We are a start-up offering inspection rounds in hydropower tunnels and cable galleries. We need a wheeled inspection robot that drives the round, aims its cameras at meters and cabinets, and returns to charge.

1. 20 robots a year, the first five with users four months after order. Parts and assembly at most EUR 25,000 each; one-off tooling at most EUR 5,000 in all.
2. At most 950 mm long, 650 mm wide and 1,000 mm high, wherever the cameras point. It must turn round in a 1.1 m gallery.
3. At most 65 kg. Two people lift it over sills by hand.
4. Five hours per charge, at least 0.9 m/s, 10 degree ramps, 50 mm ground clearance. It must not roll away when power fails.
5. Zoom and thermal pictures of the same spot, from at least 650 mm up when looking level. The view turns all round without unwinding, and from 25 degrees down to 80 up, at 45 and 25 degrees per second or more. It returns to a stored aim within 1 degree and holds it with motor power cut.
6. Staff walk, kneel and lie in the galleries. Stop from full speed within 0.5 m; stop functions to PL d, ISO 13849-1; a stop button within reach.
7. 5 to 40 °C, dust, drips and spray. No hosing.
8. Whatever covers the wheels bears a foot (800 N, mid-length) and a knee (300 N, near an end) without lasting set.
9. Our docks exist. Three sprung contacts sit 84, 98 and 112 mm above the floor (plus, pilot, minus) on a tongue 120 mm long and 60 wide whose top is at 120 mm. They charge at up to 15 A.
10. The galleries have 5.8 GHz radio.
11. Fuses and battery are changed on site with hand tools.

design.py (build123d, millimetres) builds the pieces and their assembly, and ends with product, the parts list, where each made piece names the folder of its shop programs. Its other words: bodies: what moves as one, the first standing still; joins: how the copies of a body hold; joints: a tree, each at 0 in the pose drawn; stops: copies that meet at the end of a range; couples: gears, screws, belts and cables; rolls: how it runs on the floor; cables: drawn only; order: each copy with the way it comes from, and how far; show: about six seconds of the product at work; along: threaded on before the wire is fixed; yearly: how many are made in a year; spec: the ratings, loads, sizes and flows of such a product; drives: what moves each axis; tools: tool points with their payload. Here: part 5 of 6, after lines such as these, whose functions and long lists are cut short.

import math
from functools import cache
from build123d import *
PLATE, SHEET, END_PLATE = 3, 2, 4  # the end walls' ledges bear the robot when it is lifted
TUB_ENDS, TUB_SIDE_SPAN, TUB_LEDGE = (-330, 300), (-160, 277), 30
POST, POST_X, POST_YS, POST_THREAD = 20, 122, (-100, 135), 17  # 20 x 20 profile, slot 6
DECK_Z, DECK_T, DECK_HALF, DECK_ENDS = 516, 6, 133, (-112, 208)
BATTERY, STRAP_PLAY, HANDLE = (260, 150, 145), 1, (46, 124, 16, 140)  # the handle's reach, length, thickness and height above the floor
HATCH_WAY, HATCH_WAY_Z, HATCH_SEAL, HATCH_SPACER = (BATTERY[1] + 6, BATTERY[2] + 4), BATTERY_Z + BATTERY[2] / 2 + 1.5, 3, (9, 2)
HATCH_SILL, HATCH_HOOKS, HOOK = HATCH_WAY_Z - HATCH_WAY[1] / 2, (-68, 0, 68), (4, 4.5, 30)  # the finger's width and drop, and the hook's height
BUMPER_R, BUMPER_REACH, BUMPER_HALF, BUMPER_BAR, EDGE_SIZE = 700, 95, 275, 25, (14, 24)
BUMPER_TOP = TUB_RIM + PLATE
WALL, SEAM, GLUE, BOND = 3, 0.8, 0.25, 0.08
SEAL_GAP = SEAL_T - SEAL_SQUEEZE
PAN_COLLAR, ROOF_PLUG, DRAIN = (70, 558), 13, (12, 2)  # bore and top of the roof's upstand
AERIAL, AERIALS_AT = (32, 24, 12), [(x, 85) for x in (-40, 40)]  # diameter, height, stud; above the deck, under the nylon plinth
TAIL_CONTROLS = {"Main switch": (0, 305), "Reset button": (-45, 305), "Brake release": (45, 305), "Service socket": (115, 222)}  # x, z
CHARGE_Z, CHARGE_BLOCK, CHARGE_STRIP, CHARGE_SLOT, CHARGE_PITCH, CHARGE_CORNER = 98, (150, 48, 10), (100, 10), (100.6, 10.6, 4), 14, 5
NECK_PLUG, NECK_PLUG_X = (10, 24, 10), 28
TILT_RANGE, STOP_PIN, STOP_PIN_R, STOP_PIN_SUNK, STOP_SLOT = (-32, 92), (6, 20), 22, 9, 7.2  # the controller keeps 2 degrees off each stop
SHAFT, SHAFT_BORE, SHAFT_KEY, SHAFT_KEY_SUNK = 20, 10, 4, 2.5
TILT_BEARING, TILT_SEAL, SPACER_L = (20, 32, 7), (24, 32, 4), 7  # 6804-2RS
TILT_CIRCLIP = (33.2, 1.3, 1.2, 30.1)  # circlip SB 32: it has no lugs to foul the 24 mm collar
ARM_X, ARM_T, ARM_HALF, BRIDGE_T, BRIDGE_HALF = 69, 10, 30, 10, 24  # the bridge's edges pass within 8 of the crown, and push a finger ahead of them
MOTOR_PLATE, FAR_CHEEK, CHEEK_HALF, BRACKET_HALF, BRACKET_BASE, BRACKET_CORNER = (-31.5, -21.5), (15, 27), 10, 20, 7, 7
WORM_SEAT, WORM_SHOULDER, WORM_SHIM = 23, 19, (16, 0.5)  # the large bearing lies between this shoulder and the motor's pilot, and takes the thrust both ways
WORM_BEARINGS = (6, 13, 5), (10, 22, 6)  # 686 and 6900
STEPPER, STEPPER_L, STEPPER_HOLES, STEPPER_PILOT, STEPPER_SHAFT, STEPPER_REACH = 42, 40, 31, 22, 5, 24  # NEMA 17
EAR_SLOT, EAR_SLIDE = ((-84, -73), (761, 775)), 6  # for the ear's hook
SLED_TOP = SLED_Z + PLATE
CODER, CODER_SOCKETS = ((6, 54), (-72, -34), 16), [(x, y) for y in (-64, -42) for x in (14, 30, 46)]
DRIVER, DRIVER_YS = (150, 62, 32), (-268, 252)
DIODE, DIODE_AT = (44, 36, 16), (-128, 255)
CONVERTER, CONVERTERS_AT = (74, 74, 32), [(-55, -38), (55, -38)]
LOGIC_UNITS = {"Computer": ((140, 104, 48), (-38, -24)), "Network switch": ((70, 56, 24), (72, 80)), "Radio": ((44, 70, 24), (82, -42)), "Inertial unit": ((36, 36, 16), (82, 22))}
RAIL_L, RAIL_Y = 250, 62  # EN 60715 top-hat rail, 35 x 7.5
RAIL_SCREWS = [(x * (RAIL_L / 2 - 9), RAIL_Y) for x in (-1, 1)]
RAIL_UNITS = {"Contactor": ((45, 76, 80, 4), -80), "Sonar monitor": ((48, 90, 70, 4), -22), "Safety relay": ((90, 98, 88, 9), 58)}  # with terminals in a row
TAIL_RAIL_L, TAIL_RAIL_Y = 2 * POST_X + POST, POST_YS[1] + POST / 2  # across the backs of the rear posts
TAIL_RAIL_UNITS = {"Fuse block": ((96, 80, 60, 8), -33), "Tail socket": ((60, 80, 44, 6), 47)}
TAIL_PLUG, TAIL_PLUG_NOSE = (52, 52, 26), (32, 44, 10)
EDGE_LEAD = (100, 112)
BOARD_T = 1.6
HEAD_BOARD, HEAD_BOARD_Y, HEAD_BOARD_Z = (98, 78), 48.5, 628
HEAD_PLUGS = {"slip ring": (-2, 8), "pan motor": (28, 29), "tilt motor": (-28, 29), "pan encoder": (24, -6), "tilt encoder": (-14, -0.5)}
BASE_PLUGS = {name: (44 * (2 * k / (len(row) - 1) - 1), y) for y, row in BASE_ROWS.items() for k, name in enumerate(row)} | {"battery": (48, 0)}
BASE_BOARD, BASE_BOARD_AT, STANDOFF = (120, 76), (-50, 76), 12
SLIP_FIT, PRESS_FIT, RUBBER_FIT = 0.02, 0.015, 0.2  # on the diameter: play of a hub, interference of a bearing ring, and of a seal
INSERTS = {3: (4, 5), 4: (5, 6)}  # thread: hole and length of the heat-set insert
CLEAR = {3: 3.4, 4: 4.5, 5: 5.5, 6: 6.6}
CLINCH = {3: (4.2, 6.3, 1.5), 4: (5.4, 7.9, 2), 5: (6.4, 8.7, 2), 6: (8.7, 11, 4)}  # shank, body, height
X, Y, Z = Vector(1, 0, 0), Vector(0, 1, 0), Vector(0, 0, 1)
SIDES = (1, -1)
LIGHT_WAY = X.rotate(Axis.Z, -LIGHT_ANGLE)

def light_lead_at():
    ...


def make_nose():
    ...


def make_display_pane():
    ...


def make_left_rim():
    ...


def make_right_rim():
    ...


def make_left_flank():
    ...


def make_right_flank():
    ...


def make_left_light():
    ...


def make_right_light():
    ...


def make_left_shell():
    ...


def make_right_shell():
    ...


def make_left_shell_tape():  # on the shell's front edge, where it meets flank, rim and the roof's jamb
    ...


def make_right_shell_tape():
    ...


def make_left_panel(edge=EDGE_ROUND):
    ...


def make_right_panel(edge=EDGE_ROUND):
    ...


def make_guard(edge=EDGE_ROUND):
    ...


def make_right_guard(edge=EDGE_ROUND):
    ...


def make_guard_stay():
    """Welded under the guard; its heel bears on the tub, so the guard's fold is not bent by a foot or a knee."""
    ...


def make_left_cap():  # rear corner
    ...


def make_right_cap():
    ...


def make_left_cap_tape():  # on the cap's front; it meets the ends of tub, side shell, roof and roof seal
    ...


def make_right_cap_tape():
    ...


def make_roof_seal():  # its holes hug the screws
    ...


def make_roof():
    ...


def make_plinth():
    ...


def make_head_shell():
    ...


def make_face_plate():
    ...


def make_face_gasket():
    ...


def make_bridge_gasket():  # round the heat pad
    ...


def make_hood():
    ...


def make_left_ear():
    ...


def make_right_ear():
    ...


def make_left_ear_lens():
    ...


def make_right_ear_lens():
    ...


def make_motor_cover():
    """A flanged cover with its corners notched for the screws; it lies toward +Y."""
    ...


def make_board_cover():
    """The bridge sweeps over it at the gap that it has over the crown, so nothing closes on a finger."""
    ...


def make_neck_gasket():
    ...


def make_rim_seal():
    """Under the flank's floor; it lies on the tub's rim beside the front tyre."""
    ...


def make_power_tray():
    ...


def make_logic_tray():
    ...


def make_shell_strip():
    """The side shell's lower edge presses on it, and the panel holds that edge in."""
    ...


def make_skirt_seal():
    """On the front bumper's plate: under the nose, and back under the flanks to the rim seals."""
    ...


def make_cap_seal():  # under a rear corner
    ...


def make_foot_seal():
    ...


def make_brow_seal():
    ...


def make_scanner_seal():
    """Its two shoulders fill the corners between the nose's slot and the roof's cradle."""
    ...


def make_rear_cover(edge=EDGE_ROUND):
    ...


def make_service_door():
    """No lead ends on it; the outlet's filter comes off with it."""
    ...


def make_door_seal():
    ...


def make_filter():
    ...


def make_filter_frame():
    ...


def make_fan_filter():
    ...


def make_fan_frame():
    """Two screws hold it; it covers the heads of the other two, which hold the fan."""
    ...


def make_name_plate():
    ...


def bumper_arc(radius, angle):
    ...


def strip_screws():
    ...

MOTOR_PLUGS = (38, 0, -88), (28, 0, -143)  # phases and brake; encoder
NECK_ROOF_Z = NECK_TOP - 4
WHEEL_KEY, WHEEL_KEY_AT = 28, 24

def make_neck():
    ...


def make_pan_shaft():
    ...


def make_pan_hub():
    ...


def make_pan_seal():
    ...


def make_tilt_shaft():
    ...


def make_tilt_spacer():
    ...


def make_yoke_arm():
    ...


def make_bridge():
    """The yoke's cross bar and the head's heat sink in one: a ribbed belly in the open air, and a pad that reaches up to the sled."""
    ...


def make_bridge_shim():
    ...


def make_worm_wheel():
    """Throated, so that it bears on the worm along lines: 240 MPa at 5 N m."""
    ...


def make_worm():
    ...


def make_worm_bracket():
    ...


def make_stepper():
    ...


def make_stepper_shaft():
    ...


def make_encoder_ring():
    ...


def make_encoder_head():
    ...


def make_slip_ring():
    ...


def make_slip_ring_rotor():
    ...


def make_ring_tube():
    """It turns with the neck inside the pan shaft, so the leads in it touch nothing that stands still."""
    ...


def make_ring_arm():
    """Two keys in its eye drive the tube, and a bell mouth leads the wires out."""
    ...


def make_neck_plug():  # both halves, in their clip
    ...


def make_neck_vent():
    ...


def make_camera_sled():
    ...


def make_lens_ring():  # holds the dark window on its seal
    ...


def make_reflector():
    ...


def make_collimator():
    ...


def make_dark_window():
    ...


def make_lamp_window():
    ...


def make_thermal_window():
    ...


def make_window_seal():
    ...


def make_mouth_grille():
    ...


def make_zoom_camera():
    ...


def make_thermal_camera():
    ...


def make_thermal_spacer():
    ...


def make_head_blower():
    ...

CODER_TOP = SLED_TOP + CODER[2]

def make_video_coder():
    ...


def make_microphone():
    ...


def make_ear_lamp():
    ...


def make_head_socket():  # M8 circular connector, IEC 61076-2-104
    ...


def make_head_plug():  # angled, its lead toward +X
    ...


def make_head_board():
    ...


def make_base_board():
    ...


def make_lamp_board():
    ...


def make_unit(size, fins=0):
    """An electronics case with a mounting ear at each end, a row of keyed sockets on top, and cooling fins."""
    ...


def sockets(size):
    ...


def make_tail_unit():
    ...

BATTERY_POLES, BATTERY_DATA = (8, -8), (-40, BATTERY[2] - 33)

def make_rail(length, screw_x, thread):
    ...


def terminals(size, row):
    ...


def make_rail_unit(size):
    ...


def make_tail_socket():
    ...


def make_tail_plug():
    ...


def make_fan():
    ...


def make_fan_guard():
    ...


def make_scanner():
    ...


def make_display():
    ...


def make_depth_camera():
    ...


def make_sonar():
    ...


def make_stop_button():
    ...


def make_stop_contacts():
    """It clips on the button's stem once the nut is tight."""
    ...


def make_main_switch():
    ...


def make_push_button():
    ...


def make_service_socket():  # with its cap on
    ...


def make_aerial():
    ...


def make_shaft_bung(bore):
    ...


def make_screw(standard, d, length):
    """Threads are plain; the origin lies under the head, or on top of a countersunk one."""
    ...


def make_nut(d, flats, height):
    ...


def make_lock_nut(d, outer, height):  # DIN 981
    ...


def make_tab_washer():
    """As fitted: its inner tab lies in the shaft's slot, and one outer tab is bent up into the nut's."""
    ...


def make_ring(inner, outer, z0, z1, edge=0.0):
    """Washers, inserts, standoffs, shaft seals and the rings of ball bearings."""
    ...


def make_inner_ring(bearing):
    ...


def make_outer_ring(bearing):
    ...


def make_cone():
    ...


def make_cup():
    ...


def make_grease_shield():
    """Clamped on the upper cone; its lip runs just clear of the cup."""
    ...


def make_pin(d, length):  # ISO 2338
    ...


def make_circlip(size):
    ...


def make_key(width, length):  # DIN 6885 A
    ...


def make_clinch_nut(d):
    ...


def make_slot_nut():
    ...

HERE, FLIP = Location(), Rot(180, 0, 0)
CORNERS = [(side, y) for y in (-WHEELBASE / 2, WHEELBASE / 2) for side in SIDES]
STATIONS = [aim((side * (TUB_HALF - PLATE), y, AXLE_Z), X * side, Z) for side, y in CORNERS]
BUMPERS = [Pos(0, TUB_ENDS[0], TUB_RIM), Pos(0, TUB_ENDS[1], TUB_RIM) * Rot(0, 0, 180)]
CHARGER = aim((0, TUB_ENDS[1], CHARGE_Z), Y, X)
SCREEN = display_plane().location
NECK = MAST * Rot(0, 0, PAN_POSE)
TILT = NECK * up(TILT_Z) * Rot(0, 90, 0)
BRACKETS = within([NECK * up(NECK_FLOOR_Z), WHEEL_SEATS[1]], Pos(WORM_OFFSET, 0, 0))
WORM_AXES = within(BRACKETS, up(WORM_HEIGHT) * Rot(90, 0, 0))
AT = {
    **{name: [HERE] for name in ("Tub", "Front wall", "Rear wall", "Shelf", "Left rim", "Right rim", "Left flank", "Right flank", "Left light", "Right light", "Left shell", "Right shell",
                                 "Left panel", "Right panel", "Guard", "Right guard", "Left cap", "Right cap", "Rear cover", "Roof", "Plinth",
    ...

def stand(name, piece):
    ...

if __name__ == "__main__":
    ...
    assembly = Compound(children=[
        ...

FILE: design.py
        *stand("Power tray", make_power_tray()),  # Power tray
        *stand("Power tray nut", make_clinch_nut(4)),  # Power tray nut
        *stand("Rail", make_rail(RAIL_L, RAIL_SCREWS[1][0], 4)),  # Rail
        *stand("Rail screw", make_screw("ISO7380", 4, 6)),  # Rail screw
        *stand("Tail rail", make_rail(TAIL_RAIL_L, POST_X, 5)),  # Tail rail
        *stand("Tail rail nut", make_slot_nut()),  # Tail rail nut
        *stand("Tail rail screw", make_screw("ISO7380", 5, 6)),  # Tail rail screw
        *stand("Fuse block", make_rail_unit(TAIL_RAIL_UNITS["Fuse block"][0])),  # Fuse block
        *stand("Tail socket", make_tail_socket()),  # Tail socket
        *stand("Tail plug", make_tail_plug()),  # Tail plug
        *stand("Contactor", make_rail_unit(RAIL_UNITS["Contactor"][0])),  # Contactor
        *stand("Sonar monitor", make_rail_unit(RAIL_UNITS["Sonar monitor"][0])),  # Sonar monitor
        *stand("Safety relay", make_rail_unit(RAIL_UNITS["Safety relay"][0])),  # Safety relay
        *stand("Converter 12 V", make_unit(CONVERTER, 6)),  # Converter 12 V
        *stand("Converter 24 V", make_unit(CONVERTER, 6)),  # Converter 24 V
        *stand("Converter screw", make_screw("ISO7380", 4, 8)),  # Converter screw
        *stand("Logic tray", make_logic_tray()),  # Logic tray
        *stand("Logic tray nut", make_clinch_nut(4)),  # Logic tray nut
        *stand("Computer", make_unit(LOGIC_UNITS["Computer"][0], 12)),  # Computer
        *stand("Network switch", make_unit(LOGIC_UNITS["Network switch"][0])),  # Network switch
        *stand("Radio", make_unit(LOGIC_UNITS["Radio"][0])),  # Radio
        *stand("Aerial", make_aerial()),  # Aerial
        *stand("Aerial nut", make_nut(AERIAL[2], 16, 3)),  # Aerial nut
        *stand("Inertial unit", make_unit(LOGIC_UNITS["Inertial unit"][0])),  # Inertial unit
        *stand("Unit screw", make_screw("ISO7380", 4, 8)),  # Unit screw
        *stand("Standoff", make_ring(3, CLINCH[3][0], 0, STANDOFF)),  # Standoff
        *stand("Base board", make_base_board()),  # Base board
        *stand("Base board screw", make_screw("ISO7380", 3, 6)),  # Base board screw
        *stand("Scanner", make_scanner()),  # Scanner
        *stand("Scanner screw", make_screw("ISO7380", 3, 8)),  # Scanner screw
        *stand("Brow seal", make_brow_seal()),  # Brow seal
        *stand("Skirt seal", make_skirt_seal()),  # Skirt seal
        *stand("Cap seal", make_cap_seal()),  # Cap seal
        *stand("Foot seal", make_foot_seal()),  # Foot seal
        *stand("Scanner seal", make_scanner_seal()),  # Scanner seal
        *stand("Stop button", make_stop_button()),  # Stop button
        *stand("Stop contacts", make_stop_contacts()),  # Stop contacts
        *stand("Main switch", make_main_switch()),  # Main switch
        *stand("Reset button", make_push_button()),  # Reset button
        *stand("Brake release", make_push_button()),  # Brake release
        *stand("Service socket", make_service_socket()),  # Service socket
        *stand("Switch nut", make_nut(22, 27, 5)),  # Switch nut
        *stand("Nose", make_nose()),  # Nose
        *stand("Nose insert", make_ring(4, INSERTS[4][0], -INSERTS[4][1], 0)),  # Nose insert
        *stand("Nose screw", make_screw("ISO7380", 4, 10)),  # Nose screw
        *stand("Nose top screw", make_screw("ISO7380", 4, 40)),  # Nose top screw
        *stand("Display pane", make_display_pane()),  # Display pane
        *stand("Display", make_display()),  # Display
        *stand("Display insert", make_ring(3, INSERTS[3][0], -INSERTS[3][1], 0)),  # Display insert
        *stand("Display screw", make_screw("ISO7380", 3, 6)),  # Display screw
        *stand("Depth camera", make_depth_camera()),  # Depth camera
        *stand("Depth camera insert", make_ring(3, INSERTS[3][0], -INSERTS[3][1], 0)),  # Depth camera insert
        *stand("Depth camera screw", make_screw("ISO7380", 3, 6)),  # Depth camera screw
        *stand("Sonar", make_sonar()),  # Sonar
        *stand("Sonar nut", make_nut(20, 24, 4)),  # Sonar nut
        *stand("Left rim", make_left_rim()),  # Left rim
        *stand("Left flank", make_left_flank()),  # Left flank
        *stand("Left light", make_left_light()),  # Left light
        *stand("Left shell", make_left_shell()),  # Left shell
        *stand("Left shell tape", make_left_shell_tape()),  # Left shell tape
        *stand("Left panel", make_left_panel()),  # Left panel
        *stand("Left cap", make_left_cap()),  # Left cap
        *stand("Left cap tape", make_left_cap_tape()),  # Left cap tape
        *stand("Right rim", make_right_rim()),  # Right rim
        *stand("Right flank", make_right_flank()),  # Right flank
        *stand("Right light", make_right_light()),  # Right light
        *stand("Right shell", make_right_shell()),  # Right shell
        *stand("Right shell tape", make_right_shell_tape()),  # Right shell tape
        *stand("Right panel", make_right_panel()),  # Right panel
        *stand("Right cap", make_right_cap()),  # Right cap
        *stand("Right cap tape", make_right_cap_tape()),  # Right cap tape
        *stand("Flank insert", make_ring(3, INSERTS[3][0], -INSERTS[3][1], 0)),  # Flank insert
        *stand("Flank screw", make_screw("ISO7380", 3, 8)),  # Flank screw
        *stand("Flank tab screw", make_screw("ISO7380", 4, 8)),  # Flank tab screw
        *stand("Rim seal", make_rim_seal()),  # Rim seal
        *stand("Shell screw", make_screw("ISO7380", 4, 20)),  # Shell screw
        *stand("Shell strip", make_shell_strip()),  # Shell strip
        *stand("Guard", make_guard()),  # Guard
        *stand("Right guard", make_right_guard()),  # Right guard
        *stand("Guard stay", make_guard_stay()),  # Guard stay
        *stand("Panel screw", make_screw("ISO7380", 4, 12)),  # Panel screw
        *stand("Name plate", make_name_plate()),  # Name plate
        *stand("Rear cover", make_rear_cover()),  # Rear cover
        *stand("Cap insert", make_ring(4, INSERTS[4][0], -INSERTS[4][1], 0)),  # Cap insert
        *stand("Tail screw", make_screw("ISO7380", 4, 8)),  # Tail screw
        *stand("Cover top screw", make_screw("ISO7380", 4, 20)),  # Cover top screw
        *stand("Cover foot screw", make_screw("ISO7380", 4, 14)),  # Cover foot screw
        *stand("Cover foot spacer", make_ring(CLEAR[4], HATCH_SPACER[0], 0, SEAL_GAP)),  # Cover foot spacer
        *stand("Cover foot nut", make_nut(4, 7, 5)),  # Cover foot nut
        *stand("Fan", make_fan()),  # Fan
        *stand("Fan filter", make_fan_filter()),  # Fan filter
        *stand("Fan frame", make_fan_frame()),  # Fan frame
        *stand("Fan frame screw", make_screw("ISO7380", 4, 16)),  # Fan frame screw
        *stand("Fan screw", make_screw("ISO7380", 4, 10)),  # Fan screw
        *stand("Fan guard", make_fan_guard()),  # Fan guard
        *stand("Fan guard screw", make_screw("ISO7380", 4, 8)),  # Fan guard screw
        *stand("Speaker", make_tail_unit()),  # Speaker
        *stand("Air module", make_tail_unit()),  # Air module
        *stand("Service door", make_service_door()),  # Service door
        *stand("Door seal", make_door_seal()),  # Door seal
        *stand("Door spacer", make_ring(CLEAR[4], HATCH_SPACER[0], 0, SEAL_GAP)),  # Door spacer
        *stand("Door nut", make_clinch_nut(4)),  # Door nut
        *stand("Door screw", make_screw("ISO7380", 4, 10)),  # Door screw
        *stand("Filter", make_filter()),  # Filter
        *stand("Filter frame", make_filter_frame()),  # Filter frame
        *stand("Filter insert", make_ring(4, INSERTS[4][0], -INSERTS[4][1], 0)),  # Filter insert
        *stand("Filter screw", make_screw("ISO7380", 4, 8)),  # Filter screw
        *stand("Roof", make_roof()),  # Roof
        *stand("Roof seal", make_roof_seal()),  # Roof seal
        *stand("Roof plug", make_ring(0, ROOF_PLUG + RUBBER_FIT, -WALL, 0)),  # Roof plug
        *stand("Plinth", make_plinth()),  # Plinth
        *stand("Plinth insert", make_ring(4, INSERTS[4][0], -INSERTS[4][1], 0)),  # Plinth insert
        *stand("Plinth screw", make_screw("ISO7380", 4, 22)),  # Plinth screw
        *stand("Lug insert", make_ring(3, INSERTS[3][0], -INSERTS[3][1], 0)),  # Lug insert
        *stand("Lug screw", make_screw("ISO7380", 3, 8)),  # Lug screw
        *stand("Pan shaft", make_pan_shaft()),  # Pan shaft
        *stand("Pan screw", make_screw("ISO4762", 5, 12)),  # Pan screw
        *stand("Pan hub", make_pan_hub()),  # Pan hub
        *stand("Pan hub screw", make_screw("ISO4762", 4, 12)),  # Pan hub screw
        *stand("Pan cone", make_cone()),  # Pan cone
        *stand("Pan cup", make_cup()),  # Pan cup
        *stand("Pan seal", make_pan_seal()),  # Pan seal
        *stand("Grease shield", make_grease_shield()),  # Grease shield
        *stand("Tab washer", make_tab_washer()),  # Tab washer
        *stand("Pan lock nut", make_lock_nut(30, 45, 7)),  # Pan lock nut
        *stand("Shaft nut", make_lock_nut(20, 32, 6)),  # Shaft nut
        *stand("Slip ring", make_slip_ring()),  # Slip ring
        *stand("Slip ring rotor", make_slip_ring_rotor()),  # Slip ring rotor
        *stand("Slip ring screw", make_screw("ISO7380", 3, 8)),  # Slip ring screw
        *stand("Ring tube", make_ring_tube()),  # Ring tube
        *stand("Ring arm", make_ring_arm()),  # Ring arm
        *stand("Ring arm insert", make_ring(3, INSERTS[3][0], -INSERTS[3][1], 0)),  # Ring arm insert
        *stand("Ring arm screw", make_screw("ISO7380", 3, 20)),  # Ring arm screw
        *stand("Neck", make_neck()),  # Neck
        *stand("Neck plug", make_neck_plug()),  # Neck plug
        *stand("Neck vent", make_neck_vent()),  # Neck vent
        *stand("Stop pin", make_pin(*STOP_PIN)),  # Stop pin
        *stand("Motor cover", make_motor_cover()),  # Motor cover
        *stand("Board cover", make_board_cover()),  # Board cover
        *stand("Neck gasket", make_neck_gasket()),  # Neck gasket
        *stand("Neck screw", make_screw("ISO7380", 3, 10)),  # Neck screw
        *stand("Head board", make_head_board()),  # Head board
        *stand("Head board insert", make_ring(3, INSERTS[3][0], -INSERTS[3][1], 0)),  # Head board insert
        *stand("Head board screw", make_screw("ISO7380", 3, 6)),  # Head board screw
        *stand("Worm wheel", make_worm_wheel()),  # Worm wheel
        *stand("Wheel key", make_key(SHAFT_KEY, WHEEL_KEY)),  # Wheel key
        *stand("Encoder ring", make_encoder_ring()),  # Encoder ring
        *stand("Encoder head", make_encoder_head()),  # Encoder head
        *stand("Encoder screw", make_screw("ISO7380", 3, 10)),  # Encoder screw
        *stand("Worm bracket", make_worm_bracket()),  # Worm bracket
        *stand("Pan bracket screw", make_screw("ISO7380", 5, 14)),  # Pan bracket screw
        *stand("Tilt bracket screw", make_screw("ISO7380", 5, 20)),  # Tilt bracket screw
        *stand("Worm", make_worm()),  # Worm
        *stand("Set screw", make_screw("ISO4026", 3, 4)),  # Set screw
        *stand("Tip bearing outer", make_outer_ring(WORM_BEARINGS[0])),  # Tip bearing outer
        *stand("Tip bearing inner", make_inner_ring(WORM_BEARINGS[0])),  # Tip bearing inner
        *stand("Worm bearing outer", make_outer_ring(WORM_BEARINGS[1])),  # Worm bearing outer
        *stand("Worm bearing inner", make_inner_ring(WORM_BEARINGS[1])),  # Worm bearing inner
        *stand("Worm shim", make_ring(WORM_SHIM[0], WORM_BEARINGS[1][1] - 0.1, 0, WORM_SHIM[1])),  # Worm shim
        *stand("Stepper", make_stepper()),  # Stepper
        *stand("Stepper shaft", make_stepper_shaft()),  # Stepper shaft
        *stand("Stepper screw", make_screw("ISO7380", 3, 12)),  # Stepper screw
        *stand("Tilt shaft", make_tilt_shaft()),  # Tilt shaft
        *stand("Tilt bearing outer", make_outer_ring(TILT_BEARING)),  # Tilt bearing outer
        *stand("Tilt bearing inner", make_inner_ring(TILT_BEARING)),  # Tilt bearing inner
        *stand("Tilt circlip", make_circlip(TILT_CIRCLIP)),  # Tilt circlip
        *stand("Tilt seal", make_ring(TILT_SEAL[0], TILT_SEAL[1] + RUBBER_FIT, -TILT_SEAL[2], 0)),  # Tilt seal
        *stand("Tilt spacer", make_tilt_spacer()),  # Tilt spacer
        *stand("Arm key", make_key(SHAFT_KEY, ARM_T)),  # Arm key
        *stand("Shaft grommet", make_shaft_bung(3.6)),  # Shaft grommet
        *stand("Shaft plug", make_shaft_bung(0)),  # Shaft plug
        *stand("Yoke arm", make_yoke_arm()),  # Yoke arm
        *stand("Bridge", make_bridge()),  # Bridge
        *stand("Bridge gasket", make_bridge_gasket()),  # Bridge gasket
        *stand("Bridge shim", make_bridge_shim()),  # Bridge shim
        *stand("Bridge screw", make_screw("ISO7380", 4, 20)),  # Bridge screw
        *stand("Head shell", make_head_shell()),  # Head shell
        *stand("Face plate", make_face_plate()),  # Face plate
        *stand("Face gasket", make_face_gasket()),  # Face gasket
        *stand("Hood", make_hood()),  # Hood
        *stand("Hood insert", make_ring(3, INSERTS[3][0], -INSERTS[3][1], 0)),  # Hood insert
        *stand("Hood screw", make_screw("ISO10642", 3, 8)),  # Hood screw
        *stand("Face insert", make_ring(3, INSERTS[3][0], -INSERTS[3][1], 0)),  # Face insert
        *stand("Face screw", make_screw("ISO7380", 3, 8)),  # Face screw
        *stand("Bezel insert", make_ring(3, INSERTS[3][0], -INSERTS[3][1], 0)),  # Bezel insert
        *stand("Bezel screw", make_screw("ISO10642", 3, 8)),  # Bezel screw
        *stand("Camera sled", make_camera_sled()),  # Camera sled
        *stand("Sled nut", make_clinch_nut(4)),  # Sled nut
        *stand("Sled screw", make_screw("ISO10642", 4, 25)),  # Sled screw
        *stand("Belly screw", make_screw("ISO10642", 4, 16)),  # Belly screw
        *stand("Zoom camera", make_zoom_camera()),  # Zoom camera
        *stand("Thermal camera", make_thermal_camera()),  # Thermal camera
        *stand("Thermal spacer", make_thermal_spacer()),  # Thermal spacer
        *stand("Thermal screw", make_screw("ISO10642", 3, 12)),  # Thermal screw
        *stand("Video coder", make_video_coder()),  # Video coder
        *stand("Head blower", make_head_blower()),  # Head blower
        *stand("Camera screw", make_screw("ISO10642", 3, 8)),  # Camera screw
        *stand("Dark window", make_dark_window()),  # Dark window
        *stand("Lamp window", make_lamp_window()),  # Lamp window
        *stand("Thermal window", make_thermal_window()),  # Thermal window
        *stand("Window seal", make_window_seal()),  # Window seal
        *stand("Lens ring", make_lens_ring()),  # Lens ring
        *stand("Reflector", make_reflector()),  # Reflector
        *stand("Collimator", make_collimator()),  # Collimator
        *stand("Lamp board", make_lamp_board()),  # Lamp board
        *stand("Lamp screw", make_screw("ISO7380", 3, 10)),  # Lamp screw
        *stand("Mouth grille", make_mouth_grille()),  # Mouth grille
        *stand("Microphone", make_microphone()),  # Microphone
        *stand("Left ear", make_left_ear()),  # Left ear
        *stand("Left ear lens", make_left_ear_lens()),  # Left ear lens
        *stand("Right ear", make_right_ear()),  # Right ear
        *stand("Right ear lens", make_right_ear_lens()),  # Right ear lens
        *stand("Ear lamp", make_ear_lamp()),  # Ear lamp
        *stand("Head socket", make_head_socket()),  # Head socket
        *stand("Head socket nut", make_nut(8, 11, 2.5)),  # Head socket nut
        *stand("Head plug", make_head_plug()),  # Head plug
        *stand("Ear screw", make_screw("ISO7380", 3, 8)),  # Ear screw
        *stand("Cheek screw", make_screw("ISO7380", 3, 30)),  # Cheek screw
    ])

# ---------------------------------------------------------------- the product

SHEET_ALLOY, BAR_ALLOY, NYLON = "aluminium 5052-H32", "aluminium 6061-T6", "PA12"
YELLOW, WHITE, BLACK, ANODISED = "#ece41e paint", "#f3efec paint", "black paint", "anodised aluminium"
PITCH = {3: 0.5, 4: 0.7, 5: 0.8}


def made(folder, material, finish=None, **more):
    return {"folder": folder, "material": material, **({"finish": finish} if finish else {}), **more}


def bought(what, **more):
    return {"bought": what, **more}


def tapped(d, at, way, depth, pitch=None):
    return {"male": False, "d": d, "pitch": pitch or PITCH[d], "from": list(at), "to": list(Vector(at) + way * depth)}


def threaded(d, pitch, at, way, length):
    return {**tapped(d, at, way, length, pitch), "male": True}


def copies(*names, share=(0, 1)):
    """The copies of these pieces, or the k-th of n equal shares of each."""
    k, n = share
    return [f"{name}-{i + 1}" for name in names for i in range(k * len(AT[name]) // n, (k + 1) * len(AT[name]) // n)]


def place_of(copy):
    name, _, number = copy.rpartition("-")
    return AT[name][int(number) - 1]


def spot(frame, *point):
    return [round(v, 4) for v in (frame * Pos(*point)).position]


def heading(frame, *way):
    return [round(v, 6) for v in (frame * Pos(*way)).position - frame.position]


def put(some, way=(0, 0, 1), travel=60, frame=HERE):
    return {"put": [some] if isinstance(some, str) else some, "from": heading(frame, *way), "travel": travel}


def lead_in(some, *moves, frame=HERE):
    return {"put": [some] if isinstance(some, str) else some, "path": [heading(frame, *move) for move in moves]}


def drive_in(some, travel=24):
    """Steps for screws, nuts and inserts, each along its own axis; those that point one way go together."""
    steps = {}
    for copy in some:
        steps.setdefault(tuple(heading(place_of(copy), 0, 0, 1)), []).append(copy)
    return [put(alike, way, travel) for way, alike in steps.items()]


def group(name, *steps):
    return {"group": name, "steps": [step for entry in steps for step in (entry if isinstance(entry, list) else [entry])]}


def pairs(first, second, how):
    """Joins each copy in `first` to the copy in `second` that is its turn."""
    return [[a, second[k * len(second) // len(first)], how] for k, a in enumerate(first)]


WHEEL_NAMES = ["front left wheel", "front right wheel", "rear left wheel", "rear right wheel"]
WORM_NAMES = ["pan worm", "tilt worm"]
TURNS_WITH_WHEEL = "Gearmotor shaft", "Axle", "Axle bearing inner", "Axle spacer", "Hub key", "Hub", "Axle washer", "Axle screw", "Wheel rim", "Tyre", "Wheel screw"
TURNS_WITH_WORM = "Worm", "Set screw", "Stepper shaft", "Tip bearing inner", "Worm bearing inner"
ON_NECK = copies("Neck", "Pan hub", "Pan cup", "Pan hub screw", "Slip ring rotor", "Worm bracket", "Encoder head", "Encoder screw", "Pan bracket screw", "Tilt bracket screw", "Tip bearing outer",
                 "Worm bearing outer", "Stepper", "Stepper screw", "Tilt bearing outer", "Tilt circlip", "Tilt seal", "Motor cover", "Board cover", "Neck screw", "Head board", "Head board insert", "Head board screw",
                 "Worm shim", "Ring tube", "Ring arm", "Ring arm insert", "Ring arm screw", "Neck plug", "Neck vent", "Neck gasket", "Stop pin")
ON_HEAD = ["Worm wheel-2", "Encoder ring-2", "Wheel key-2", "Shaft nut-2", "Shaft nut-3"] + copies(
    "Tilt shaft", "Tilt bearing inner", "Tilt spacer", "Shaft grommet", "Shaft plug", "Arm key", "Yoke arm", "Bridge", "Bridge screw", "Head shell", "Face plate", "Hood", "Hood insert", "Hood screw",
    "Face insert", "Face screw", "Camera sled", "Sled nut",
    "Sled screw", "Zoom camera", "Thermal camera", "Video coder", "Camera screw", "Dark window", "Lamp window", "Thermal window", "Window seal", "Lens ring", "Reflector", "Lamp board", "Lamp screw",
    "Mouth grille", "Microphone", "Left ear", "Right ear", "Left ear lens", "Right ear lens", "Ear lamp", "Ear screw", "Cheek screw",
    "Bridge shim", "Face gasket", "Collimator", "Head socket", "Head socket nut", "Head plug", "Bridge gasket", "Belly screw", "Bezel insert", "Bezel screw", "Thermal spacer", "Thermal screw", "Head blower")
UP, DOWN = (0, 0, 1), (0, 0, -1)


def bearing_pair(name, number):
    return [f"{name} outer-{number}", f"{name} inner-{number}"]

def wheel_steps(k):
    station, own = STATIONS[k], lambda *names: copies(*names, share=(k, 4))
    return [
        group(f"axle unit {k + 1}", {"put": own("Axle housing")}, put(bearing_pair("Axle bearing", 2 * k + 2), DOWN, 60, station), put(own("Axle spacer"), DOWN, 50, station),
              put(bearing_pair("Axle bearing", 2 * k + 1), DOWN, 40, station), put(own("Circlip"), DOWN, 20, station), put(own("Axle"), DOWN, 80, station)),
        lead_in(own("Gearmotor", "Gearmotor shaft"), (0, 0, -34), (240, 0, 0), frame=station), *drive_in(own("Motor screw")),
        put(f"@axle unit {k + 1}", UP, 60, station), *drive_in(own("Housing screw"), 70), lead_in(own("Hub key"), (4, 0, 0), (0, 0, 30), frame=station),
        put(own("Axle seal"), UP, 30, station), put(own("Hub"), UP, 30, station), *drive_in(own("Axle washer")), *drive_in(own("Axle screw")),
        put(own("Wheel rim", "Tyre"), UP, 90, station), *drive_in(own("Wheel screw"))]


def worm_unit(k):
    axis, own = WORM_AXES[k], lambda *names: copies(*names, share=(k, 2))
    return group(f"{WORM_NAMES[k]} unit", {"put": own("Worm bracket")}, put(bearing_pair("Tip bearing", k + 1), UP, 60, axis), put(own("Worm"), UP, 60, axis),
                 put(bearing_pair("Worm bearing", k + 1), UP, 20, axis), put(own("Worm shim"), UP, 20, axis), put(own("Stepper", "Stepper shaft"), UP, 30, axis),
                 drive_in(own("Stepper screw"), 15), drive_in(own("Set screw"), 6), put(own("Encoder head"), UP, 20, BRACKETS[k]), drive_in(own("Encoder screw")))


PAN_TILT = group(
    "pan-tilt unit", {"put": ["Neck-1"]}, drive_in(copies("Tilt circlip", "Stop pin", "Neck vent"), 20),
    put(bearing_pair("Tilt bearing", 2), DOWN, 20, TILT), lead_in("Tilt spacer-1", (6, 0, 0), (0, -70, 0), frame=NECK), lead_in("Worm wheel-2", (2, 0, 0), (0, -70, 0), frame=NECK),
    put("Encoder ring-2", (0, -1, 0), 70, NECK), group("keyed tilt shaft", {"put": ["Tilt shaft-1"]}, put("Wheel key-2", (1, 0, 0), 10, TILT)), put("@keyed tilt shaft", UP, 170, TILT),
    put(bearing_pair("Tilt bearing", 1), UP, 40, TILT), put("Tilt spacer-2", UP, 30, TILT), put("Tilt spacer-3", DOWN, 30, TILT), drive_in(copies("Tilt seal"), 30),
    worm_unit(1), lead_in("@tilt worm unit", (6.5, 0, 0), (0, -110, 0), frame=BRACKETS[1]), drive_in(copies("Tilt bracket screw")),
    group("pan cartridge", {"put": ["Pan shaft-1"]}, put("Pan seal-1", UP, 110),
          group("pan bearings", {"put": ["Pan hub-1"]}, put(["Pan cup-1", "Pan cone-1"], DOWN, 30), put(["Pan cup-2", "Pan cone-2"], UP, 30)), put("@pan bearings", UP, 110),
          put("Grease shield-1", UP, 70), put("Tab washer-1", UP, 70), put("Pan lock nut-1", UP, 70), put("Wheel key-1", (1, 0, 0), 10), put("Worm wheel-1"), put("Encoder ring-1"), put("Shaft nut-1")),
    put("@pan cartridge", DOWN, 80), drive_in(copies("Pan hub screw"), 60),
    worm_unit(0), lead_in("@pan worm unit", (3, 0, 1), (1.5, 0, 5), (0, -9, 0), (1.3, 0, 0), (0, -100, 0), frame=BRACKETS[0]), drive_in(copies("Pan bracket screw")),
    # The slip ring goes in while the neck is open on both sides; its leads get their plugs once they are through the arm's eye
    group("ring arm", {"put": ["Ring arm-1"]}, drive_in(copies("Ring arm insert"))), put("@ring arm", (0, 1, 0), 70, NECK), drive_in(copies("Ring arm screw")),
    group("slip ring", {"put": ["Slip ring-1", "Slip ring rotor-1"]}, put("Ring tube-1", UP, 20)), put("@slip ring", DOWN, 130), drive_in(copies("Slip ring screw")),
    put("Neck plug-1", (0, 1, 0), 60, NECK),
    group("board cover", {"put": ["Board cover-1"]}, drive_in(copies("Head board insert")), put("Head board-1", (0, -1, 0), 30, NECK), drive_in(copies("Head board screw")), drive_in(["Neck gasket-1"])),
    group("motor cover", {"put": ["Motor cover-1"]}, drive_in(["Neck gasket-2"])), put("@board cover", (0, 1, 0), 30, NECK), put("@motor cover", (0, -1, 0), 50, NECK), drive_in(copies("Neck screw")),
    put(copies("Arm key"), (1, 0, 0), 10, TILT), put("Yoke arm-1", UP, 30, TILT), put("Yoke arm-2", DOWN, 30, TILT), drive_in(["Shaft nut-2", "Shaft nut-3", "Shaft grommet-1", "Shaft plug-1"]))

HEAD_GROUP = group(
    "head", {"put": ["Head shell-1"]}, drive_in(copies("Ear lamp", "Hood insert", "Bezel insert", "Head socket")), lead_in("Head socket nut-1", (-30, 0, 0), (0, -160, 0), frame=NECK),
    group("cameras", {"put": ["Face plate-1"]}, drive_in(copies("Face insert")),
          *(put(some, (0, 1, 0), 40, NECK) for some in (copies("Window seal", "Face gasket"), ["Microphone-1", "Dark window-1", "Lamp window-1"], "Thermal window-1", "Lens ring-1")),
          group("sled", {"put": ["Camera sled-1"]}, drive_in(copies("Sled nut")), put("Lamp board-1", (0, -1, 0), 20, NECK), put("Reflector-1", (0, -1, 0), 20, NECK), drive_in(copies("Lamp screw", "Collimator"))),
          put("@sled", (0, 1, 0), 40, NECK), drive_in(copies("Face screw")), put("Thermal spacer-1", UP, 100),
          lead_in("Zoom camera-1", (0, 0, 0.3), (0, 20, 0), (0, 0, 100), frame=NECK), lead_in("Thermal camera-1", (0, 22, 0), (0, 0, 100), frame=NECK),
          put(["Video coder-1", "Head blower-1"], UP, 100), drive_in(copies("Camera screw", "Thermal screw"))),
    put("@cameras", (0, -1, 0), 190, NECK), drive_in(copies("Bezel screw")), put("Mouth grille-1", (0, -1, 0), 20, NECK),
    group("heat sink", {"put": ["Bridge-1"]}, put("Bridge gasket-1")), put("@heat sink", DOWN, 30), drive_in(copies("Sled screw", "Belly screw")),
    lead_in("Hood-1", (0, -2, 2), (0, -60, 90), frame=NECK), drive_in(copies("Hood screw")))

MAST_GROUP = group(
    "mast", {"put": ["Deck-1"]}, put("Roof-1"), drive_in(copies("Lug insert"), 12), drive_in(copies("Aerial")), drive_in(copies("Aerial nut")),
    group("plinth", {"put": ["Plinth-1"]}, drive_in(copies("Plinth insert"))), put("@plinth"), drive_in(copies("Plinth screw", "Lug screw")),
    put("Stop button-1"), put("Switch nut-1", DOWN), put("Stop contacts-1", DOWN), PAN_TILT, put("@pan-tilt unit", UP, 80), drive_in(copies("Pan screw")))

COWL = group(
    "cowl", {"put": ["Nose-1"]}, drive_in(copies("Nose insert", "Flank insert", "Display insert", "Depth camera insert"), 12), put("Display pane-1", UP, 30, SCREEN),
    put("Display-1", DOWN, 40, SCREEN), drive_in(copies("Display screw")), put("Depth camera-1", (0, 1, 0)), drive_in(copies("Depth camera screw")),
    drive_in(["Sonar-1", "Sonar-2"], 40), drive_in(["Sonar nut-1", "Sonar nut-2"]),
    *(put(f"{hand} {part}-1", (side * way.X, way.Y, 0), 120) for part, way in (("rim", X), ("flank", X), ("light", LIGHT_WAY)) for hand, side in (("Left", 1), ("Right", -1))),
    drive_in(copies("Flank screw", "Rim seal")))

# The tail is wired on the bench to one plug, which is pushed home through the door's opening once the tail is on
TAIL_GROUP = group(
    "tail", {"put": ["Rear cover-1"]}, drive_in(copies("Door nut", "Fan", "Speaker", "Air module")), drive_in(copies("Fan screw", "Fan guard")), drive_in(copies("Fan guard screw")),
    drive_in(["Sonar-3", "Sonar-4", *copies(*TAIL_CONTROLS)], 60), drive_in(["Sonar nut-3", "Sonar nut-4", *copies("Switch nut")[1:]], 50),
    *(step for k, hand in enumerate(("Left", "Right")) for step in (
        group(f"{hand} corner", {"put": [f"{hand} cap-1"]}, drive_in(copies("Cap insert", share=(k, 2))), put(f"Cap seal-{k + 1}", DOWN), put(f"{hand} cap tape-1", (0, -1, 0))),
        put(f"@{hand} corner", (SIDES[k], 0, 0)))),
    drive_in(copies("Tail screw")))

DOOR_GROUP = group(
    "door", {"put": ["Service door-1"]}, drive_in(copies("Door seal", "Filter")), drive_in(copies("Door spacer")),
    group("filter holder", {"put": ["Filter frame-1"]}, drive_in(copies("Filter insert"))), put("@filter holder", (0, -1, 0), 30), drive_in(copies("Filter screw")))

ORDER = group(
    "robot", {"put": ["Tub-1"]}, put(copies("Front wall", "Rear wall", "Bulkhead"), UP, 240),
    drive_in(copies("Tub nut", "Wall nut", "Housing nut", "Grommet", "Tie mount")), drive_in(copies("Tie mount screw")),
    *(step for k in range(2) for step in (group(f"bumper {k + 1}", {"put": [f"Bumper plate-{k + 1}"]}, put(f"Bumper bar-{k + 1}", (0, -1, 0), 80, BUMPERS[k]), put(f"Switch edge-{k + 1}", (0, -1, 0), 80, BUMPERS[k])),
                                          put(f"@bumper {k + 1}"))),
    drive_in(copies("Bumper screw", "Skirt seal", "Foot seal", "Cover foot spacer")), drive_in(copies("Bumper nut")),
    group("charging block", {"put": ["Charge block-1"]}, drive_in(copies("Charge strip")), put(copies("Strip bush"), DOWN, 20, CHARGER),
          drive_in(copies("Strip screw")), drive_in(copies("Strip washer")), drive_in(copies("Strip nut"))),
    put("@charging block", (0, 1, 0)), drive_in(copies("Charge block screw")),
    *(wheel_steps(k) for k in range(4)), put(copies("Motor driver", "Charge diode"), UP, 220), drive_in(copies("Driver screw")), put(copies("Post"), UP, 220), drive_in(copies("Post screw")),
    put(copies("Battery runner"), UP, 480), drive_in(copies("Runner screw")),
    group("strap", {"put": ["Battery strap-1"]}, drive_in(copies("Strap nut"))), put("@strap", UP, 480), drive_in(copies("Strap screw")),
    drive_in(copies("Post pin")[:4], 30), put(copies("Slot nut")[:4], UP, 280), group("power tray", {"put": ["Power tray-1"]}, drive_in(copies("Power tray nut"))), put("@power tray", UP, 300),
    drive_in(copies("Tray screw")[:4]), put("Rail-1"), drive_in(copies("Rail screw")),
    put(copies(*RAIL_UNITS, "Converter 12 V", "Converter 24 V")), drive_in(copies("Converter screw")),
    put(copies("Tail rail nut"), UP, 310), drive_in(copies("Tail rail")), drive_in(copies("Tail rail screw")), drive_in(copies(*TAIL_RAIL_UNITS)),
    drive_in(copies("Post pin")[4:], 30), put(copies("Slot nut")[4:], UP, 140),
    group("logic tray", {"put": ["Logic tray-1"]}, put(copies("Standoff", "Logic tray nut"), DOWN, 20)), put("@logic tray", UP, 160), drive_in(copies("Tray screw")[4:8]),
    put(copies(*LOGIC_UNITS, "Base board")), drive_in(copies("Unit screw", "Base board screw")),
    group("scanner shelf", {"put": ["Shelf-1"]}, drive_in(copies("Shelf nut")), put("Scanner-1"), drive_in(copies("Scanner screw")), put("Scanner seal-1")),
    put("@scanner shelf", (0, -1, 0)), drive_in(copies("Tray screw")[8:]),
    MAST_GROUP, put("@mast", UP, 100), drive_in(copies("Deck screw"), 40), drive_in(copies("Roof plug", "Brow seal")), put("Roof seal-1", UP, 20),
    HEAD_GROUP, put("@head"), lead_in(copies("Bridge shim"), (0, 0, -11), (0, -120, 0), frame=NECK), drive_in(copies("Bridge screw", "Head plug")),
    *(step for hand, side in (("Left", 1), ("Right", -1)) for step in (
        group(f"{hand} ear", {"put": [f"{hand} ear-1"]}, put(f"{hand} ear lens-1", (side, 0, 0), 60, NECK)), lead_in(f"@{hand} ear", (0, EAR_SLIDE, 0), (side * 60, 0, 0), frame=NECK))),
    drive_in(copies("Ear screw", "Cheek screw")),
    COWL, put("@cowl", (0, -1, 0), 320), drive_in(copies("Nose screw", "Nose top screw"), 45), drive_in(copies("Flank tab screw"), 12),
    put("Battery-1", (-1, 0, 0), 420), group("hatch", {"put": ["Battery hatch-1"]}, put(copies("Hatch hook"), (1, 0, 0), 20), drive_in(copies("Hatch seal", "Battery pad")), drive_in(copies("Hatch spacer"))),
    lead_in("@hatch", (0, 0, HOOK[1]), (-10, 0, 0), (0, 0, 170)), drive_in(copies("Hatch screw")), drive_in(copies("Shell strip")),
    # Each side shell is set down on the roof seal and pushed forward on its tape; the tail is then pushed on the shells' rear edges
    *(step for hand, side in (("Left", 1), ("Right", -1)) for step in (
        group(f"{hand} side", {"put": [f"{hand} shell-1"]}, put(f"{hand} shell tape-1", (0, -1, 0), 20)), lead_in(f"@{hand} side", (0, 1, 0), (0, 0, 1), (side * 130, 0, 0)))),
    drive_in(copies("Shell screw")),
    *(step for k, name in enumerate(("Guard", "Right guard")) for step in (
        group(f"stayed guard {k + 1}", {"put": [f"{name}-1"]}, put(copies("Guard stay", share=(k, 2)), DOWN, 150)), put(f"@stayed guard {k + 1}", (SIDES[k], 0, 0), 110))),
    lead_in("Left panel-1", (1, 0, 0), (40, 0, 14)), lead_in("Right panel-1", (-1, 0, 0), (-40, 0, 14)), drive_in(copies("Panel screw")), put("Name plate-1", (1, 0, 0), 30),
    TAIL_GROUP, lead_in("@tail", (0, 2, 1), (0, 200, 0)), drive_in(copies("Cover top screw", "Cover foot screw")), drive_in(copies("Cover foot nut")),
    put("Tail plug-1", (0, 1, 0), 180), DOOR_GROUP, put("@door", (0, 1, 0), 30), drive_in(copies("Door screw", "Fan filter")), drive_in(copies("Fan frame")), drive_in(copies("Fan frame screw")))["steps"]

JOINS = [
    *pairs(copies("Front wall", "Rear wall", "Bulkhead"), ["Tub-1"], "weld"),  # TIG: the end walls all round, the bulkheads in stitches
    *pairs(copies("Wall nut"), ["Rear wall-1"], "press"), *pairs(copies("Shelf nut"), ["Shelf-1"], "press"), *pairs(copies("Stop pin"), ["Neck-1"], "press"),
    *([pin, f"Post-{k % 4 + 1}", "press"] for k, pin in enumerate(copies("Post pin"))), *pairs(copies("Roof plug"), ["Roof-1"], "press"),
    *pairs(copies("Tub nut", "Housing nut"), ["Tub-1"], "press"), *pairs(copies("Standoff", "Logic tray nut"), ["Logic tray-1"], "press"), *pairs(copies("Power tray nut"), ["Power tray-1"], "press"),
    *pairs(copies("Strap nut"), ["Battery strap-1"], "press"), *pairs(copies("Sled nut"), ["Camera sled-1"], "press"),
    *pairs(copies("Bumper bar"), copies("Bumper plate"), "weld"),  # MIG stitches underneath, listed as one seam
    *pairs(copies("Guard stay"), copies("Guard", "Right guard"), "weld"), *pairs(copies("Hatch hook"), ["Battery hatch-1"], "weld"),
    *pairs(copies("Switch edge"), copies("Bumper bar"), "glue"), ["Stop contacts-1", "Stop button-1", "snap"],
    *pairs(copies("Left cap", "Right cap"), ["Rear cover-1"], "glue"),  # an unbroken bead of MS polymer on each lip
    *pairs(copies("Left flank", "Right flank"), copies("Left rim", "Right rim"), "glue"),  # the same fills these seams from foot to tip; the cowl comes off as one
    *pairs(copies("Left cap tape", "Right cap tape", "Left shell tape", "Right shell tape"), copies("Left cap", "Right cap", "Left shell", "Right shell"), "glue"),
    *pairs(copies("Axle bearing outer"), copies("Axle housing"), "press"), *pairs(copies("Axle bearing inner"), copies("Axle"), "press"), *pairs(copies("Axle seal"), copies("Axle housing"), "press"),
    *pairs(copies("Hub key"), copies("Axle"), "press"), *pairs(copies(*RAIL_UNITS), ["Rail-1"], "snap"),
    *pairs(copies(*TAIL_RAIL_UNITS), ["Tail rail-1"], "snap"), ["Tail plug-1", "Tail socket-1", "snap"],
    *pairs(copies("Door nut"), ["Rear cover-1"], "press"), *pairs(copies("Door seal", "Door spacer"), ["Service door-1"], "glue"),
    *pairs(copies("Foot seal", "Cover foot spacer"), ["Bumper plate-2"], "glue"),
    *pairs(copies("Nose insert", "Flank insert", "Display insert", "Depth camera insert"), ["Nose-1"], "press"), *pairs(copies("Cap insert"), ["Left cap-1", "Right cap-1"], "press"),
    *pairs(copies("Plinth insert"), ["Plinth-1"], "press"), *pairs(copies("Lug insert"), ["Roof-1"], "press"),
    *pairs(copies("Head board insert"), ["Board cover-1"], "press"), *pairs(copies("Face insert"), ["Face plate-1"], "press"),
    *pairs(copies("Hood insert", "Bezel insert"), ["Head shell-1"], "press"), *pairs(copies("Filter insert"), ["Filter frame-1"], "press"), *pairs(copies("Ring arm insert"), ["Ring arm-1"], "press"),
    *pairs(copies("Display pane", "Left rim", "Right rim"), ["Nose-1"], "glue"), *pairs(copies("Left light", "Right light"), copies("Left flank", "Right flank"), "glue"),
    *pairs(copies("Shell strip"), ["Tub-1"], "glue"), ["Name plate-1", "Left panel-1", "glue"], ["Pan seal-1", "Pan shaft-1", "glue"], ["Scanner seal-1", "Scanner-1", "glue"],
    *pairs(copies("Battery pad", "Hatch seal", "Hatch spacer"), ["Battery hatch-1"], "glue"), *pairs(copies("Rim seal"), copies("Left flank", "Right flank"), "glue"),
    *pairs(copies("Brow seal", "Roof seal"), ["Roof-1"], "glue"), ["Skirt seal-1", "Bumper plate-1", "glue"], *pairs(copies("Cap seal"), copies("Left cap", "Right cap"), "glue"),
    *pairs(copies("Neck gasket"), copies("Board cover", "Motor cover"), "glue"), ["Ring tube-1", "Slip ring rotor-1", "glue"], ["Neck plug-1", "Neck-1", "glue"],
    *pairs(copies("Pan cup"), ["Pan hub-1"], "press"), ["Pan cone-1", "Pan shaft-1", "press"],  # the upper cone slides, and the lock nut sets it
    *pairs(copies("Tilt bearing outer", "Tilt seal"), ["Neck-1"], "press"), *pairs(copies("Shaft grommet", "Shaft plug"), ["Tilt shaft-1"], "press"),
    *pairs(copies("Tilt circlip"), ["Neck-1"], "snap"),  # each springs out into its groove
    *(join for name in ("Tip bearing", "Worm bearing") for join in pairs(copies(f"{name} outer"), copies("Worm bracket"), "press") + pairs(copies(f"{name} inner"), copies("Worm"), "glue")),  # bearing retainer
    ["Thermal window-1", "Lamp window-1", "glue"], *pairs(copies("Window seal", "Face gasket", "Mouth grille", "Microphone"), ["Face plate-1"], "glue"), *pairs(copies("Collimator"), ["Reflector-1"], "glue"),
    *pairs(copies("Ear lamp"), ["Head shell-1"], "glue"), ["Bridge gasket-1", "Bridge-1", "glue"], *pairs(copies("Left ear lens", "Right ear lens"), copies("Left ear", "Right ear"), "glue")]


def lead(d, finish, *corners):
    """A cable along straight runs, with bends of 3.3 diameters. A corner is a point of the frame, or (body, point)."""
    bodies, points = zip(*(c if isinstance(c[0], str) else ("frame", c) for c in corners))
    points = [Vector(p) for p in points]
    ways = [(b - a).normalized() for a, b in zip(points, points[1:])]
    through = [(bodies[0], points[0], ways[0])]
    for body, corner, come, go in zip(bodies[1:], points[1:], ways, ways[1:]):
        back = 3.3 * d * math.tan(math.radians(come.get_angle(go)) / 2)
        through += [(body, corner - come * back, come), (body, corner + go * back, go)]
    through.append((bodies[-1], points[-1], ways[-1]))
    return {"d": d, "finish": finish + " rubber", "through": [[body, [round(v, 2) for v in at], [round(v, 4) for v in way]] for body, at, way in through]}


def rising(at, height):
    """A cable's end, and the corner straight above it."""
    return [at, (*at[:2], height)]


def socket(name, k, height, copy=0):
    size = {"Motor driver": DRIVER, "Charge diode": DIODE, "Converter 12 V": CONVERTER, "Converter 24 V": CONVERTER}.get(name) or LOGIC_UNITS[name][0]
    return rising(spot(AT[name][copy], sockets(size)[k], size[1] / 2 - 9, size[2] - 4), height)


def terminal(name, row, k, height):
    return rising(spot(AT[name][0], *terminals(RAIL_UNITS[name][0], row)[k]), height)


def port(name, row, k, y, height=None):
    """A cable's end on the tail rail, the corner straight behind it."""
    x, front, z = spot(AT[name][0], *terminals(TAIL_RAIL_UNITS[name][0], row)[k])
    return [(x, front, z), (x, y, z), *([(x, y, height)] if height else [])]


def pigtail(row, k, length):
    """A cable's end on the back of the tail's plug, and the corner straight behind it."""
    return [spot(AT["Tail plug"][0], 14 * (1 - row), 12 * (1.5 - k), -TAIL_PLUG[2] - depth) for depth in (0, length)]


def base_plug(name, height):
    return rising(spot(AT["Base board"][0], *BASE_PLUGS[name], BOARD_T), height)


def behind(copy, depth, length, aside=0):
    """A cable's end on the back of a unit, and the corner straight behind it."""
    return [spot(place_of(copy), aside, 0, -depth), spot(place_of(copy), aside, 0, -depth - length)]


def run(d, finish, start, *between, to):
    return lead(d, finish, *start, *between, *reversed(to))


def twin(cable):
    """The plus and the minus wire of a two-pole load, side by side."""
    shift = cable["d"] * 0.36
    return [{**cable, "finish": finish, "through": [[body, [round(v + side * shift, 2) for v in at], way] for body, at, way in cable["through"]]}
            for side, finish in zip(SIDES, ("red rubber", "black rubber"))]


def on(body, *points):
    return [(body, spot(NECK, *point)) for point in points]


def head_plug(name, y):
    x, z = HEAD_PLUGS[name]
    return on("neck", (x, HEAD_BOARD_Y - BOARD_T, HEAD_BOARD_Z + z), (x, y, HEAD_BOARD_Z + z))


def coder_socket(k, height):
    return on("head", (*CODER_SOCKETS[k], CODER_TOP - 3), (*CODER_SOCKETS[k], height))


def motor_leads(k):
    copy, near = k // 2, CORNERS[k][0] * CORNERS[k][1] > 0
    return [run(d, "black", socket("Motor driver", number if near else 9 - number, height, copy), to=rising(spot(STATIONS[k], *plug), height))
            for d, number, height, plug in zip((6, 4), (0, 2), (166, 150), MOTOR_PLUGS)]


def edge_lead(k):
    way = -SIDES[k]
    x, y = bumper_arc(BUMPER_R + 2 * PLATE, math.asin(EDGE_LEAD[0] / (BUMPER_R + 2 * PLATE)))
    return [*rising((x, TUB_ENDS[k] - way * y, BUMPER_TOP - BUMPER_BAR), EDGE_LEAD[1]), (x, TUB_ENDS[k] - way * 30, EDGE_LEAD[1])]


def strip_lead(k):
    x, z = strip_screws()[2 * k + 1]
    return [(x - 3, TUB_ENDS[1] - 2, CHARGE_Z + z), (x - 20, 289, CHARGE_Z + z)]


def light_lead(side):
    return [(side * p.X, p.Y, p.Z) for p in (light_lead_at() - LIGHT_WAY * depth for depth in (7, 30))]


FRONT, REAR, RING_FOOT, ROTOR_TOP = -1, 1, DECK_Z - 6, DECK_Z + 36
UPPER, LOWER, RISER_Y = -1, 1, 138  # rows on the tail rail; cables rise between it and the trays
STEPPER_Y = MOTOR_PLATE[0] - STEPPER_L + 8
RING_EXIT, PLUG_Z, CODER_PORT_Z = 640.6, NECK_ROOF_Z - NECK_PLUG[2] / 2, SLED_TOP + CODER[2] / 2

# Battery, switch, drive and charging leads are single cores. Any other lead that is drawn single is a sheathed cable with all its cores.
# Every lead of the tail passes the tail plug and its socket.
# Supply rails
#   Battery 25.6 V, 60 A fuse, 10 mm2: battery > fuse block > main switch > fuse block; minus goes to the return bar.
#   Charging, 20 A fuse, 2.5 mm2: plus strip or service socket > charge diode > fuse block, so both are dead when no charger is on them. The minus
#     strip goes to the return bar, and so does the middle strip, a pilot by which the dock feels the robot and switches on.
#     A charger on the service socket may give 12 A at most, since its current passes 16 A poles of the tail plug.
#   Drives 25.6 V, 50 A fuse, 10 mm2: contactor > front and rear motor driver > return bar; 2 x 15 A each (5 A rated, 12 A peak a motor).
#   24 V 5 A, converter on the 10 A fuse: safety relay, sonar monitor, network switch (PoE to scanner and radio), base board.
#   Brakes, spring-applied, 4 x 0.3 A to lift: 24 V > brake output of the safety relay > each driver's own brake switch > coil.
#     A driver closes its switch only while it has drive supply, is enabled, has no fault and is told to move, and then holds at half voltage:
#     7 W for all four under way, none at rest. A trip, a blown drive fuse, a silent CAN bus, a stop for inspection or the dock sets the brakes.
#     Held in, the brake release feeds the drivers' release terminals, by a core of their control leads, from a 3 A fuse ahead of the main
#     switch; with a flat pack, a charger on the service socket feeds it.
#   24 V run, 2 A fuse: base board > run output of the safety relay > base board > slip ring > head board and both steppers.
#   12 V 8 A, converter on the 10 A fuse: computer (USB to depth camera, display and speaker).
#   12 V head, 2 A fuse in the fuse block, 0.5 mm2: slip ring > neck plug > head socket > video coder; 1.5 A with the lamp on.
#     Each pole of the run and head rails takes two circuits of the slip ring. Run rail and CAN share a six-pole plug on each board, which fits no other socket.
#   5 V 1 A and 3.3 V: made on the base board and on the head board.
# Who drives and reads what
#   Wheel motors: their driver, by the 6 mm lead, which also holds the brake's cores; wheel encoders: their driver, by the 4 mm lead, and it
#     passes them on to the safety relay, which so knows each wheel's speed and direction.
#   The drivers, the sonar monitor and the battery's management (charge, current, cell voltages, temperature) hang on the CAN bus.
#   Safety relay, a modular controller. 18 of its 20 inputs: stop button 2, edges 4, scanner 2, sonar monitor 4, drivers' ready contacts 2,
#     reset, the contactor's mirror contact, and the base board's DRIVE and RESUME. 9 of its 12 outputs: torque off (STO) 2, brakes, contactor,
#     run rail, safe speed, safe direction forward and backward, and STOPPED to the base board.
#   Torque and brakes: given only while the computer asks for them by DRIVE and both drivers are ready; else all four wheels are braked.
#   Stop button: cuts torque, brakes, contactor and run rail. The worms hold the head, and cameras and computer stay on. Only the reset button,
#     once the mushroom is pulled, arms it again.
#   Fields: the scanner's plane, 0.5 m up, and under it the sonars' cones, which 0.4 m ahead of the edge reach from 0.07 to 0.47 m up and
#     0.3 m to each side, so that they meet a person lying or kneeling. With anything within 0.5 m of the front edge, and always when it backs
#     or turns on the spot, the drivers keep to 0.1 m/s, until both fields have been free for 1 m of travel. From 1.05 m/s it stops in 0.27 m,
#     or 0.38 m with the sonars' 0.1 s; from 0.1 m/s in 6 mm, and an edge gives 8. A wheel that is too fast cuts torque and brakes.
#   Switch edges: cut torque and brakes, and leave the contactor in. On RESUME the drivers may creep away from the pressed edge, and only that way.
#     Each has four wires, in two loops with test pulses of their own: a press crosses the loops, and a broken lead opens one.
#   Pan and tilt steppers (1.2 A) and output encoders: head board, on the CAN bus. If an encoder lags its stepper, the axis stops and backs off.
#   Air module, inertial unit, light strips and fan: base board.
#   Cameras, microphone, lamp board, ear lamps and the head's blower: video coder, on Ethernet through the pan and tilt shafts.
CABLES = [
    # Power
    *(run(6.5, finish, [(-BATTERY[0] / 2 - 12, y, 185), (-167, y, 185)], (-167, y + 22, z), (-150, 175, z), to=port("Fuse block", UPPER, k, 210, z))
      for y, (finish, z, k) in zip(BATTERY_POLES, (("red", 304, 0), ("black", 316, 1)))),
    *(run(6.5, "red", port("Fuse block", row, 7, 206), to=port("Tail socket", row, 4, 206)) for row in (UPPER, LOWER)),
    run(3, "red", strip_lead(0), (-140, 289, CHARGE_Z - CHARGE_PITCH), (-140, 289, 108), to=socket("Charge diode", 0, 108)),
    run(3, "red", port("Tail socket", LOWER, 2, 186, 158), (30, 250, 158), to=socket("Charge diode", 1, 158)),
    run(3, "black", port("Tail socket", LOWER, 0, 192, 171), to=port("Fuse block", LOWER, 3, 196, 171)),
    run(3, "red", socket("Charge diode", 2, 192), to=port("Fuse block", LOWER, 0, 215)),
    *(run(3, finish, strip_lead(k), (x, 289, strip_lead(k)[0][2]), (x, 289, 171), to=port("Fuse block", LOWER, k, 200, 171)) for k, finish, x in ((1, "white", -102), (2, "black", -90))),
    run(6.5, "red", port("Fuse block", UPPER, 2, 210, 330), to=terminal("Contactor", REAR, 3, 330)),
    run(6.5, "black", port("Fuse block", UPPER, 6, 210, 335), (-7, -104, 335), (-7, -104, 152), to=socket("Motor driver", 4, 152)),
    run(6.5, "black", port("Fuse block", LOWER, 6, 230), to=socket("Motor driver", 5, 125, 1)),
    run(6.5, "red", terminal("Contactor", FRONT, 3, 344), (7, -104, 344), (7, -104, 152), to=socket("Motor driver", 5, 152)),
    run(6.5, "red", terminal("Contactor", REAR, 1, 348), (7, RISER_Y, 348), (7, RISER_Y, 152), to=socket("Motor driver", 4, 152, 1)),
    run(4, "red", port("Fuse block", UPPER, 3, 200, 322), (-52, 100, 322), to=socket("Converter 12 V", 2, 322)),
    run(4, "red", socket("Converter 12 V", 4, 288), to=socket("Converter 24 V", 0, 288)),
    run(4, "red", socket("Converter 12 V", 1, 296), (-150, -24, 296), (-150, -24, 436), to=socket("Computer", 0, 436)),
    run(3.5, "red", socket("Converter 12 V", 3, 316), (-34, 100, 316), to=port("Fuse block", UPPER, 4, 200, 316)),
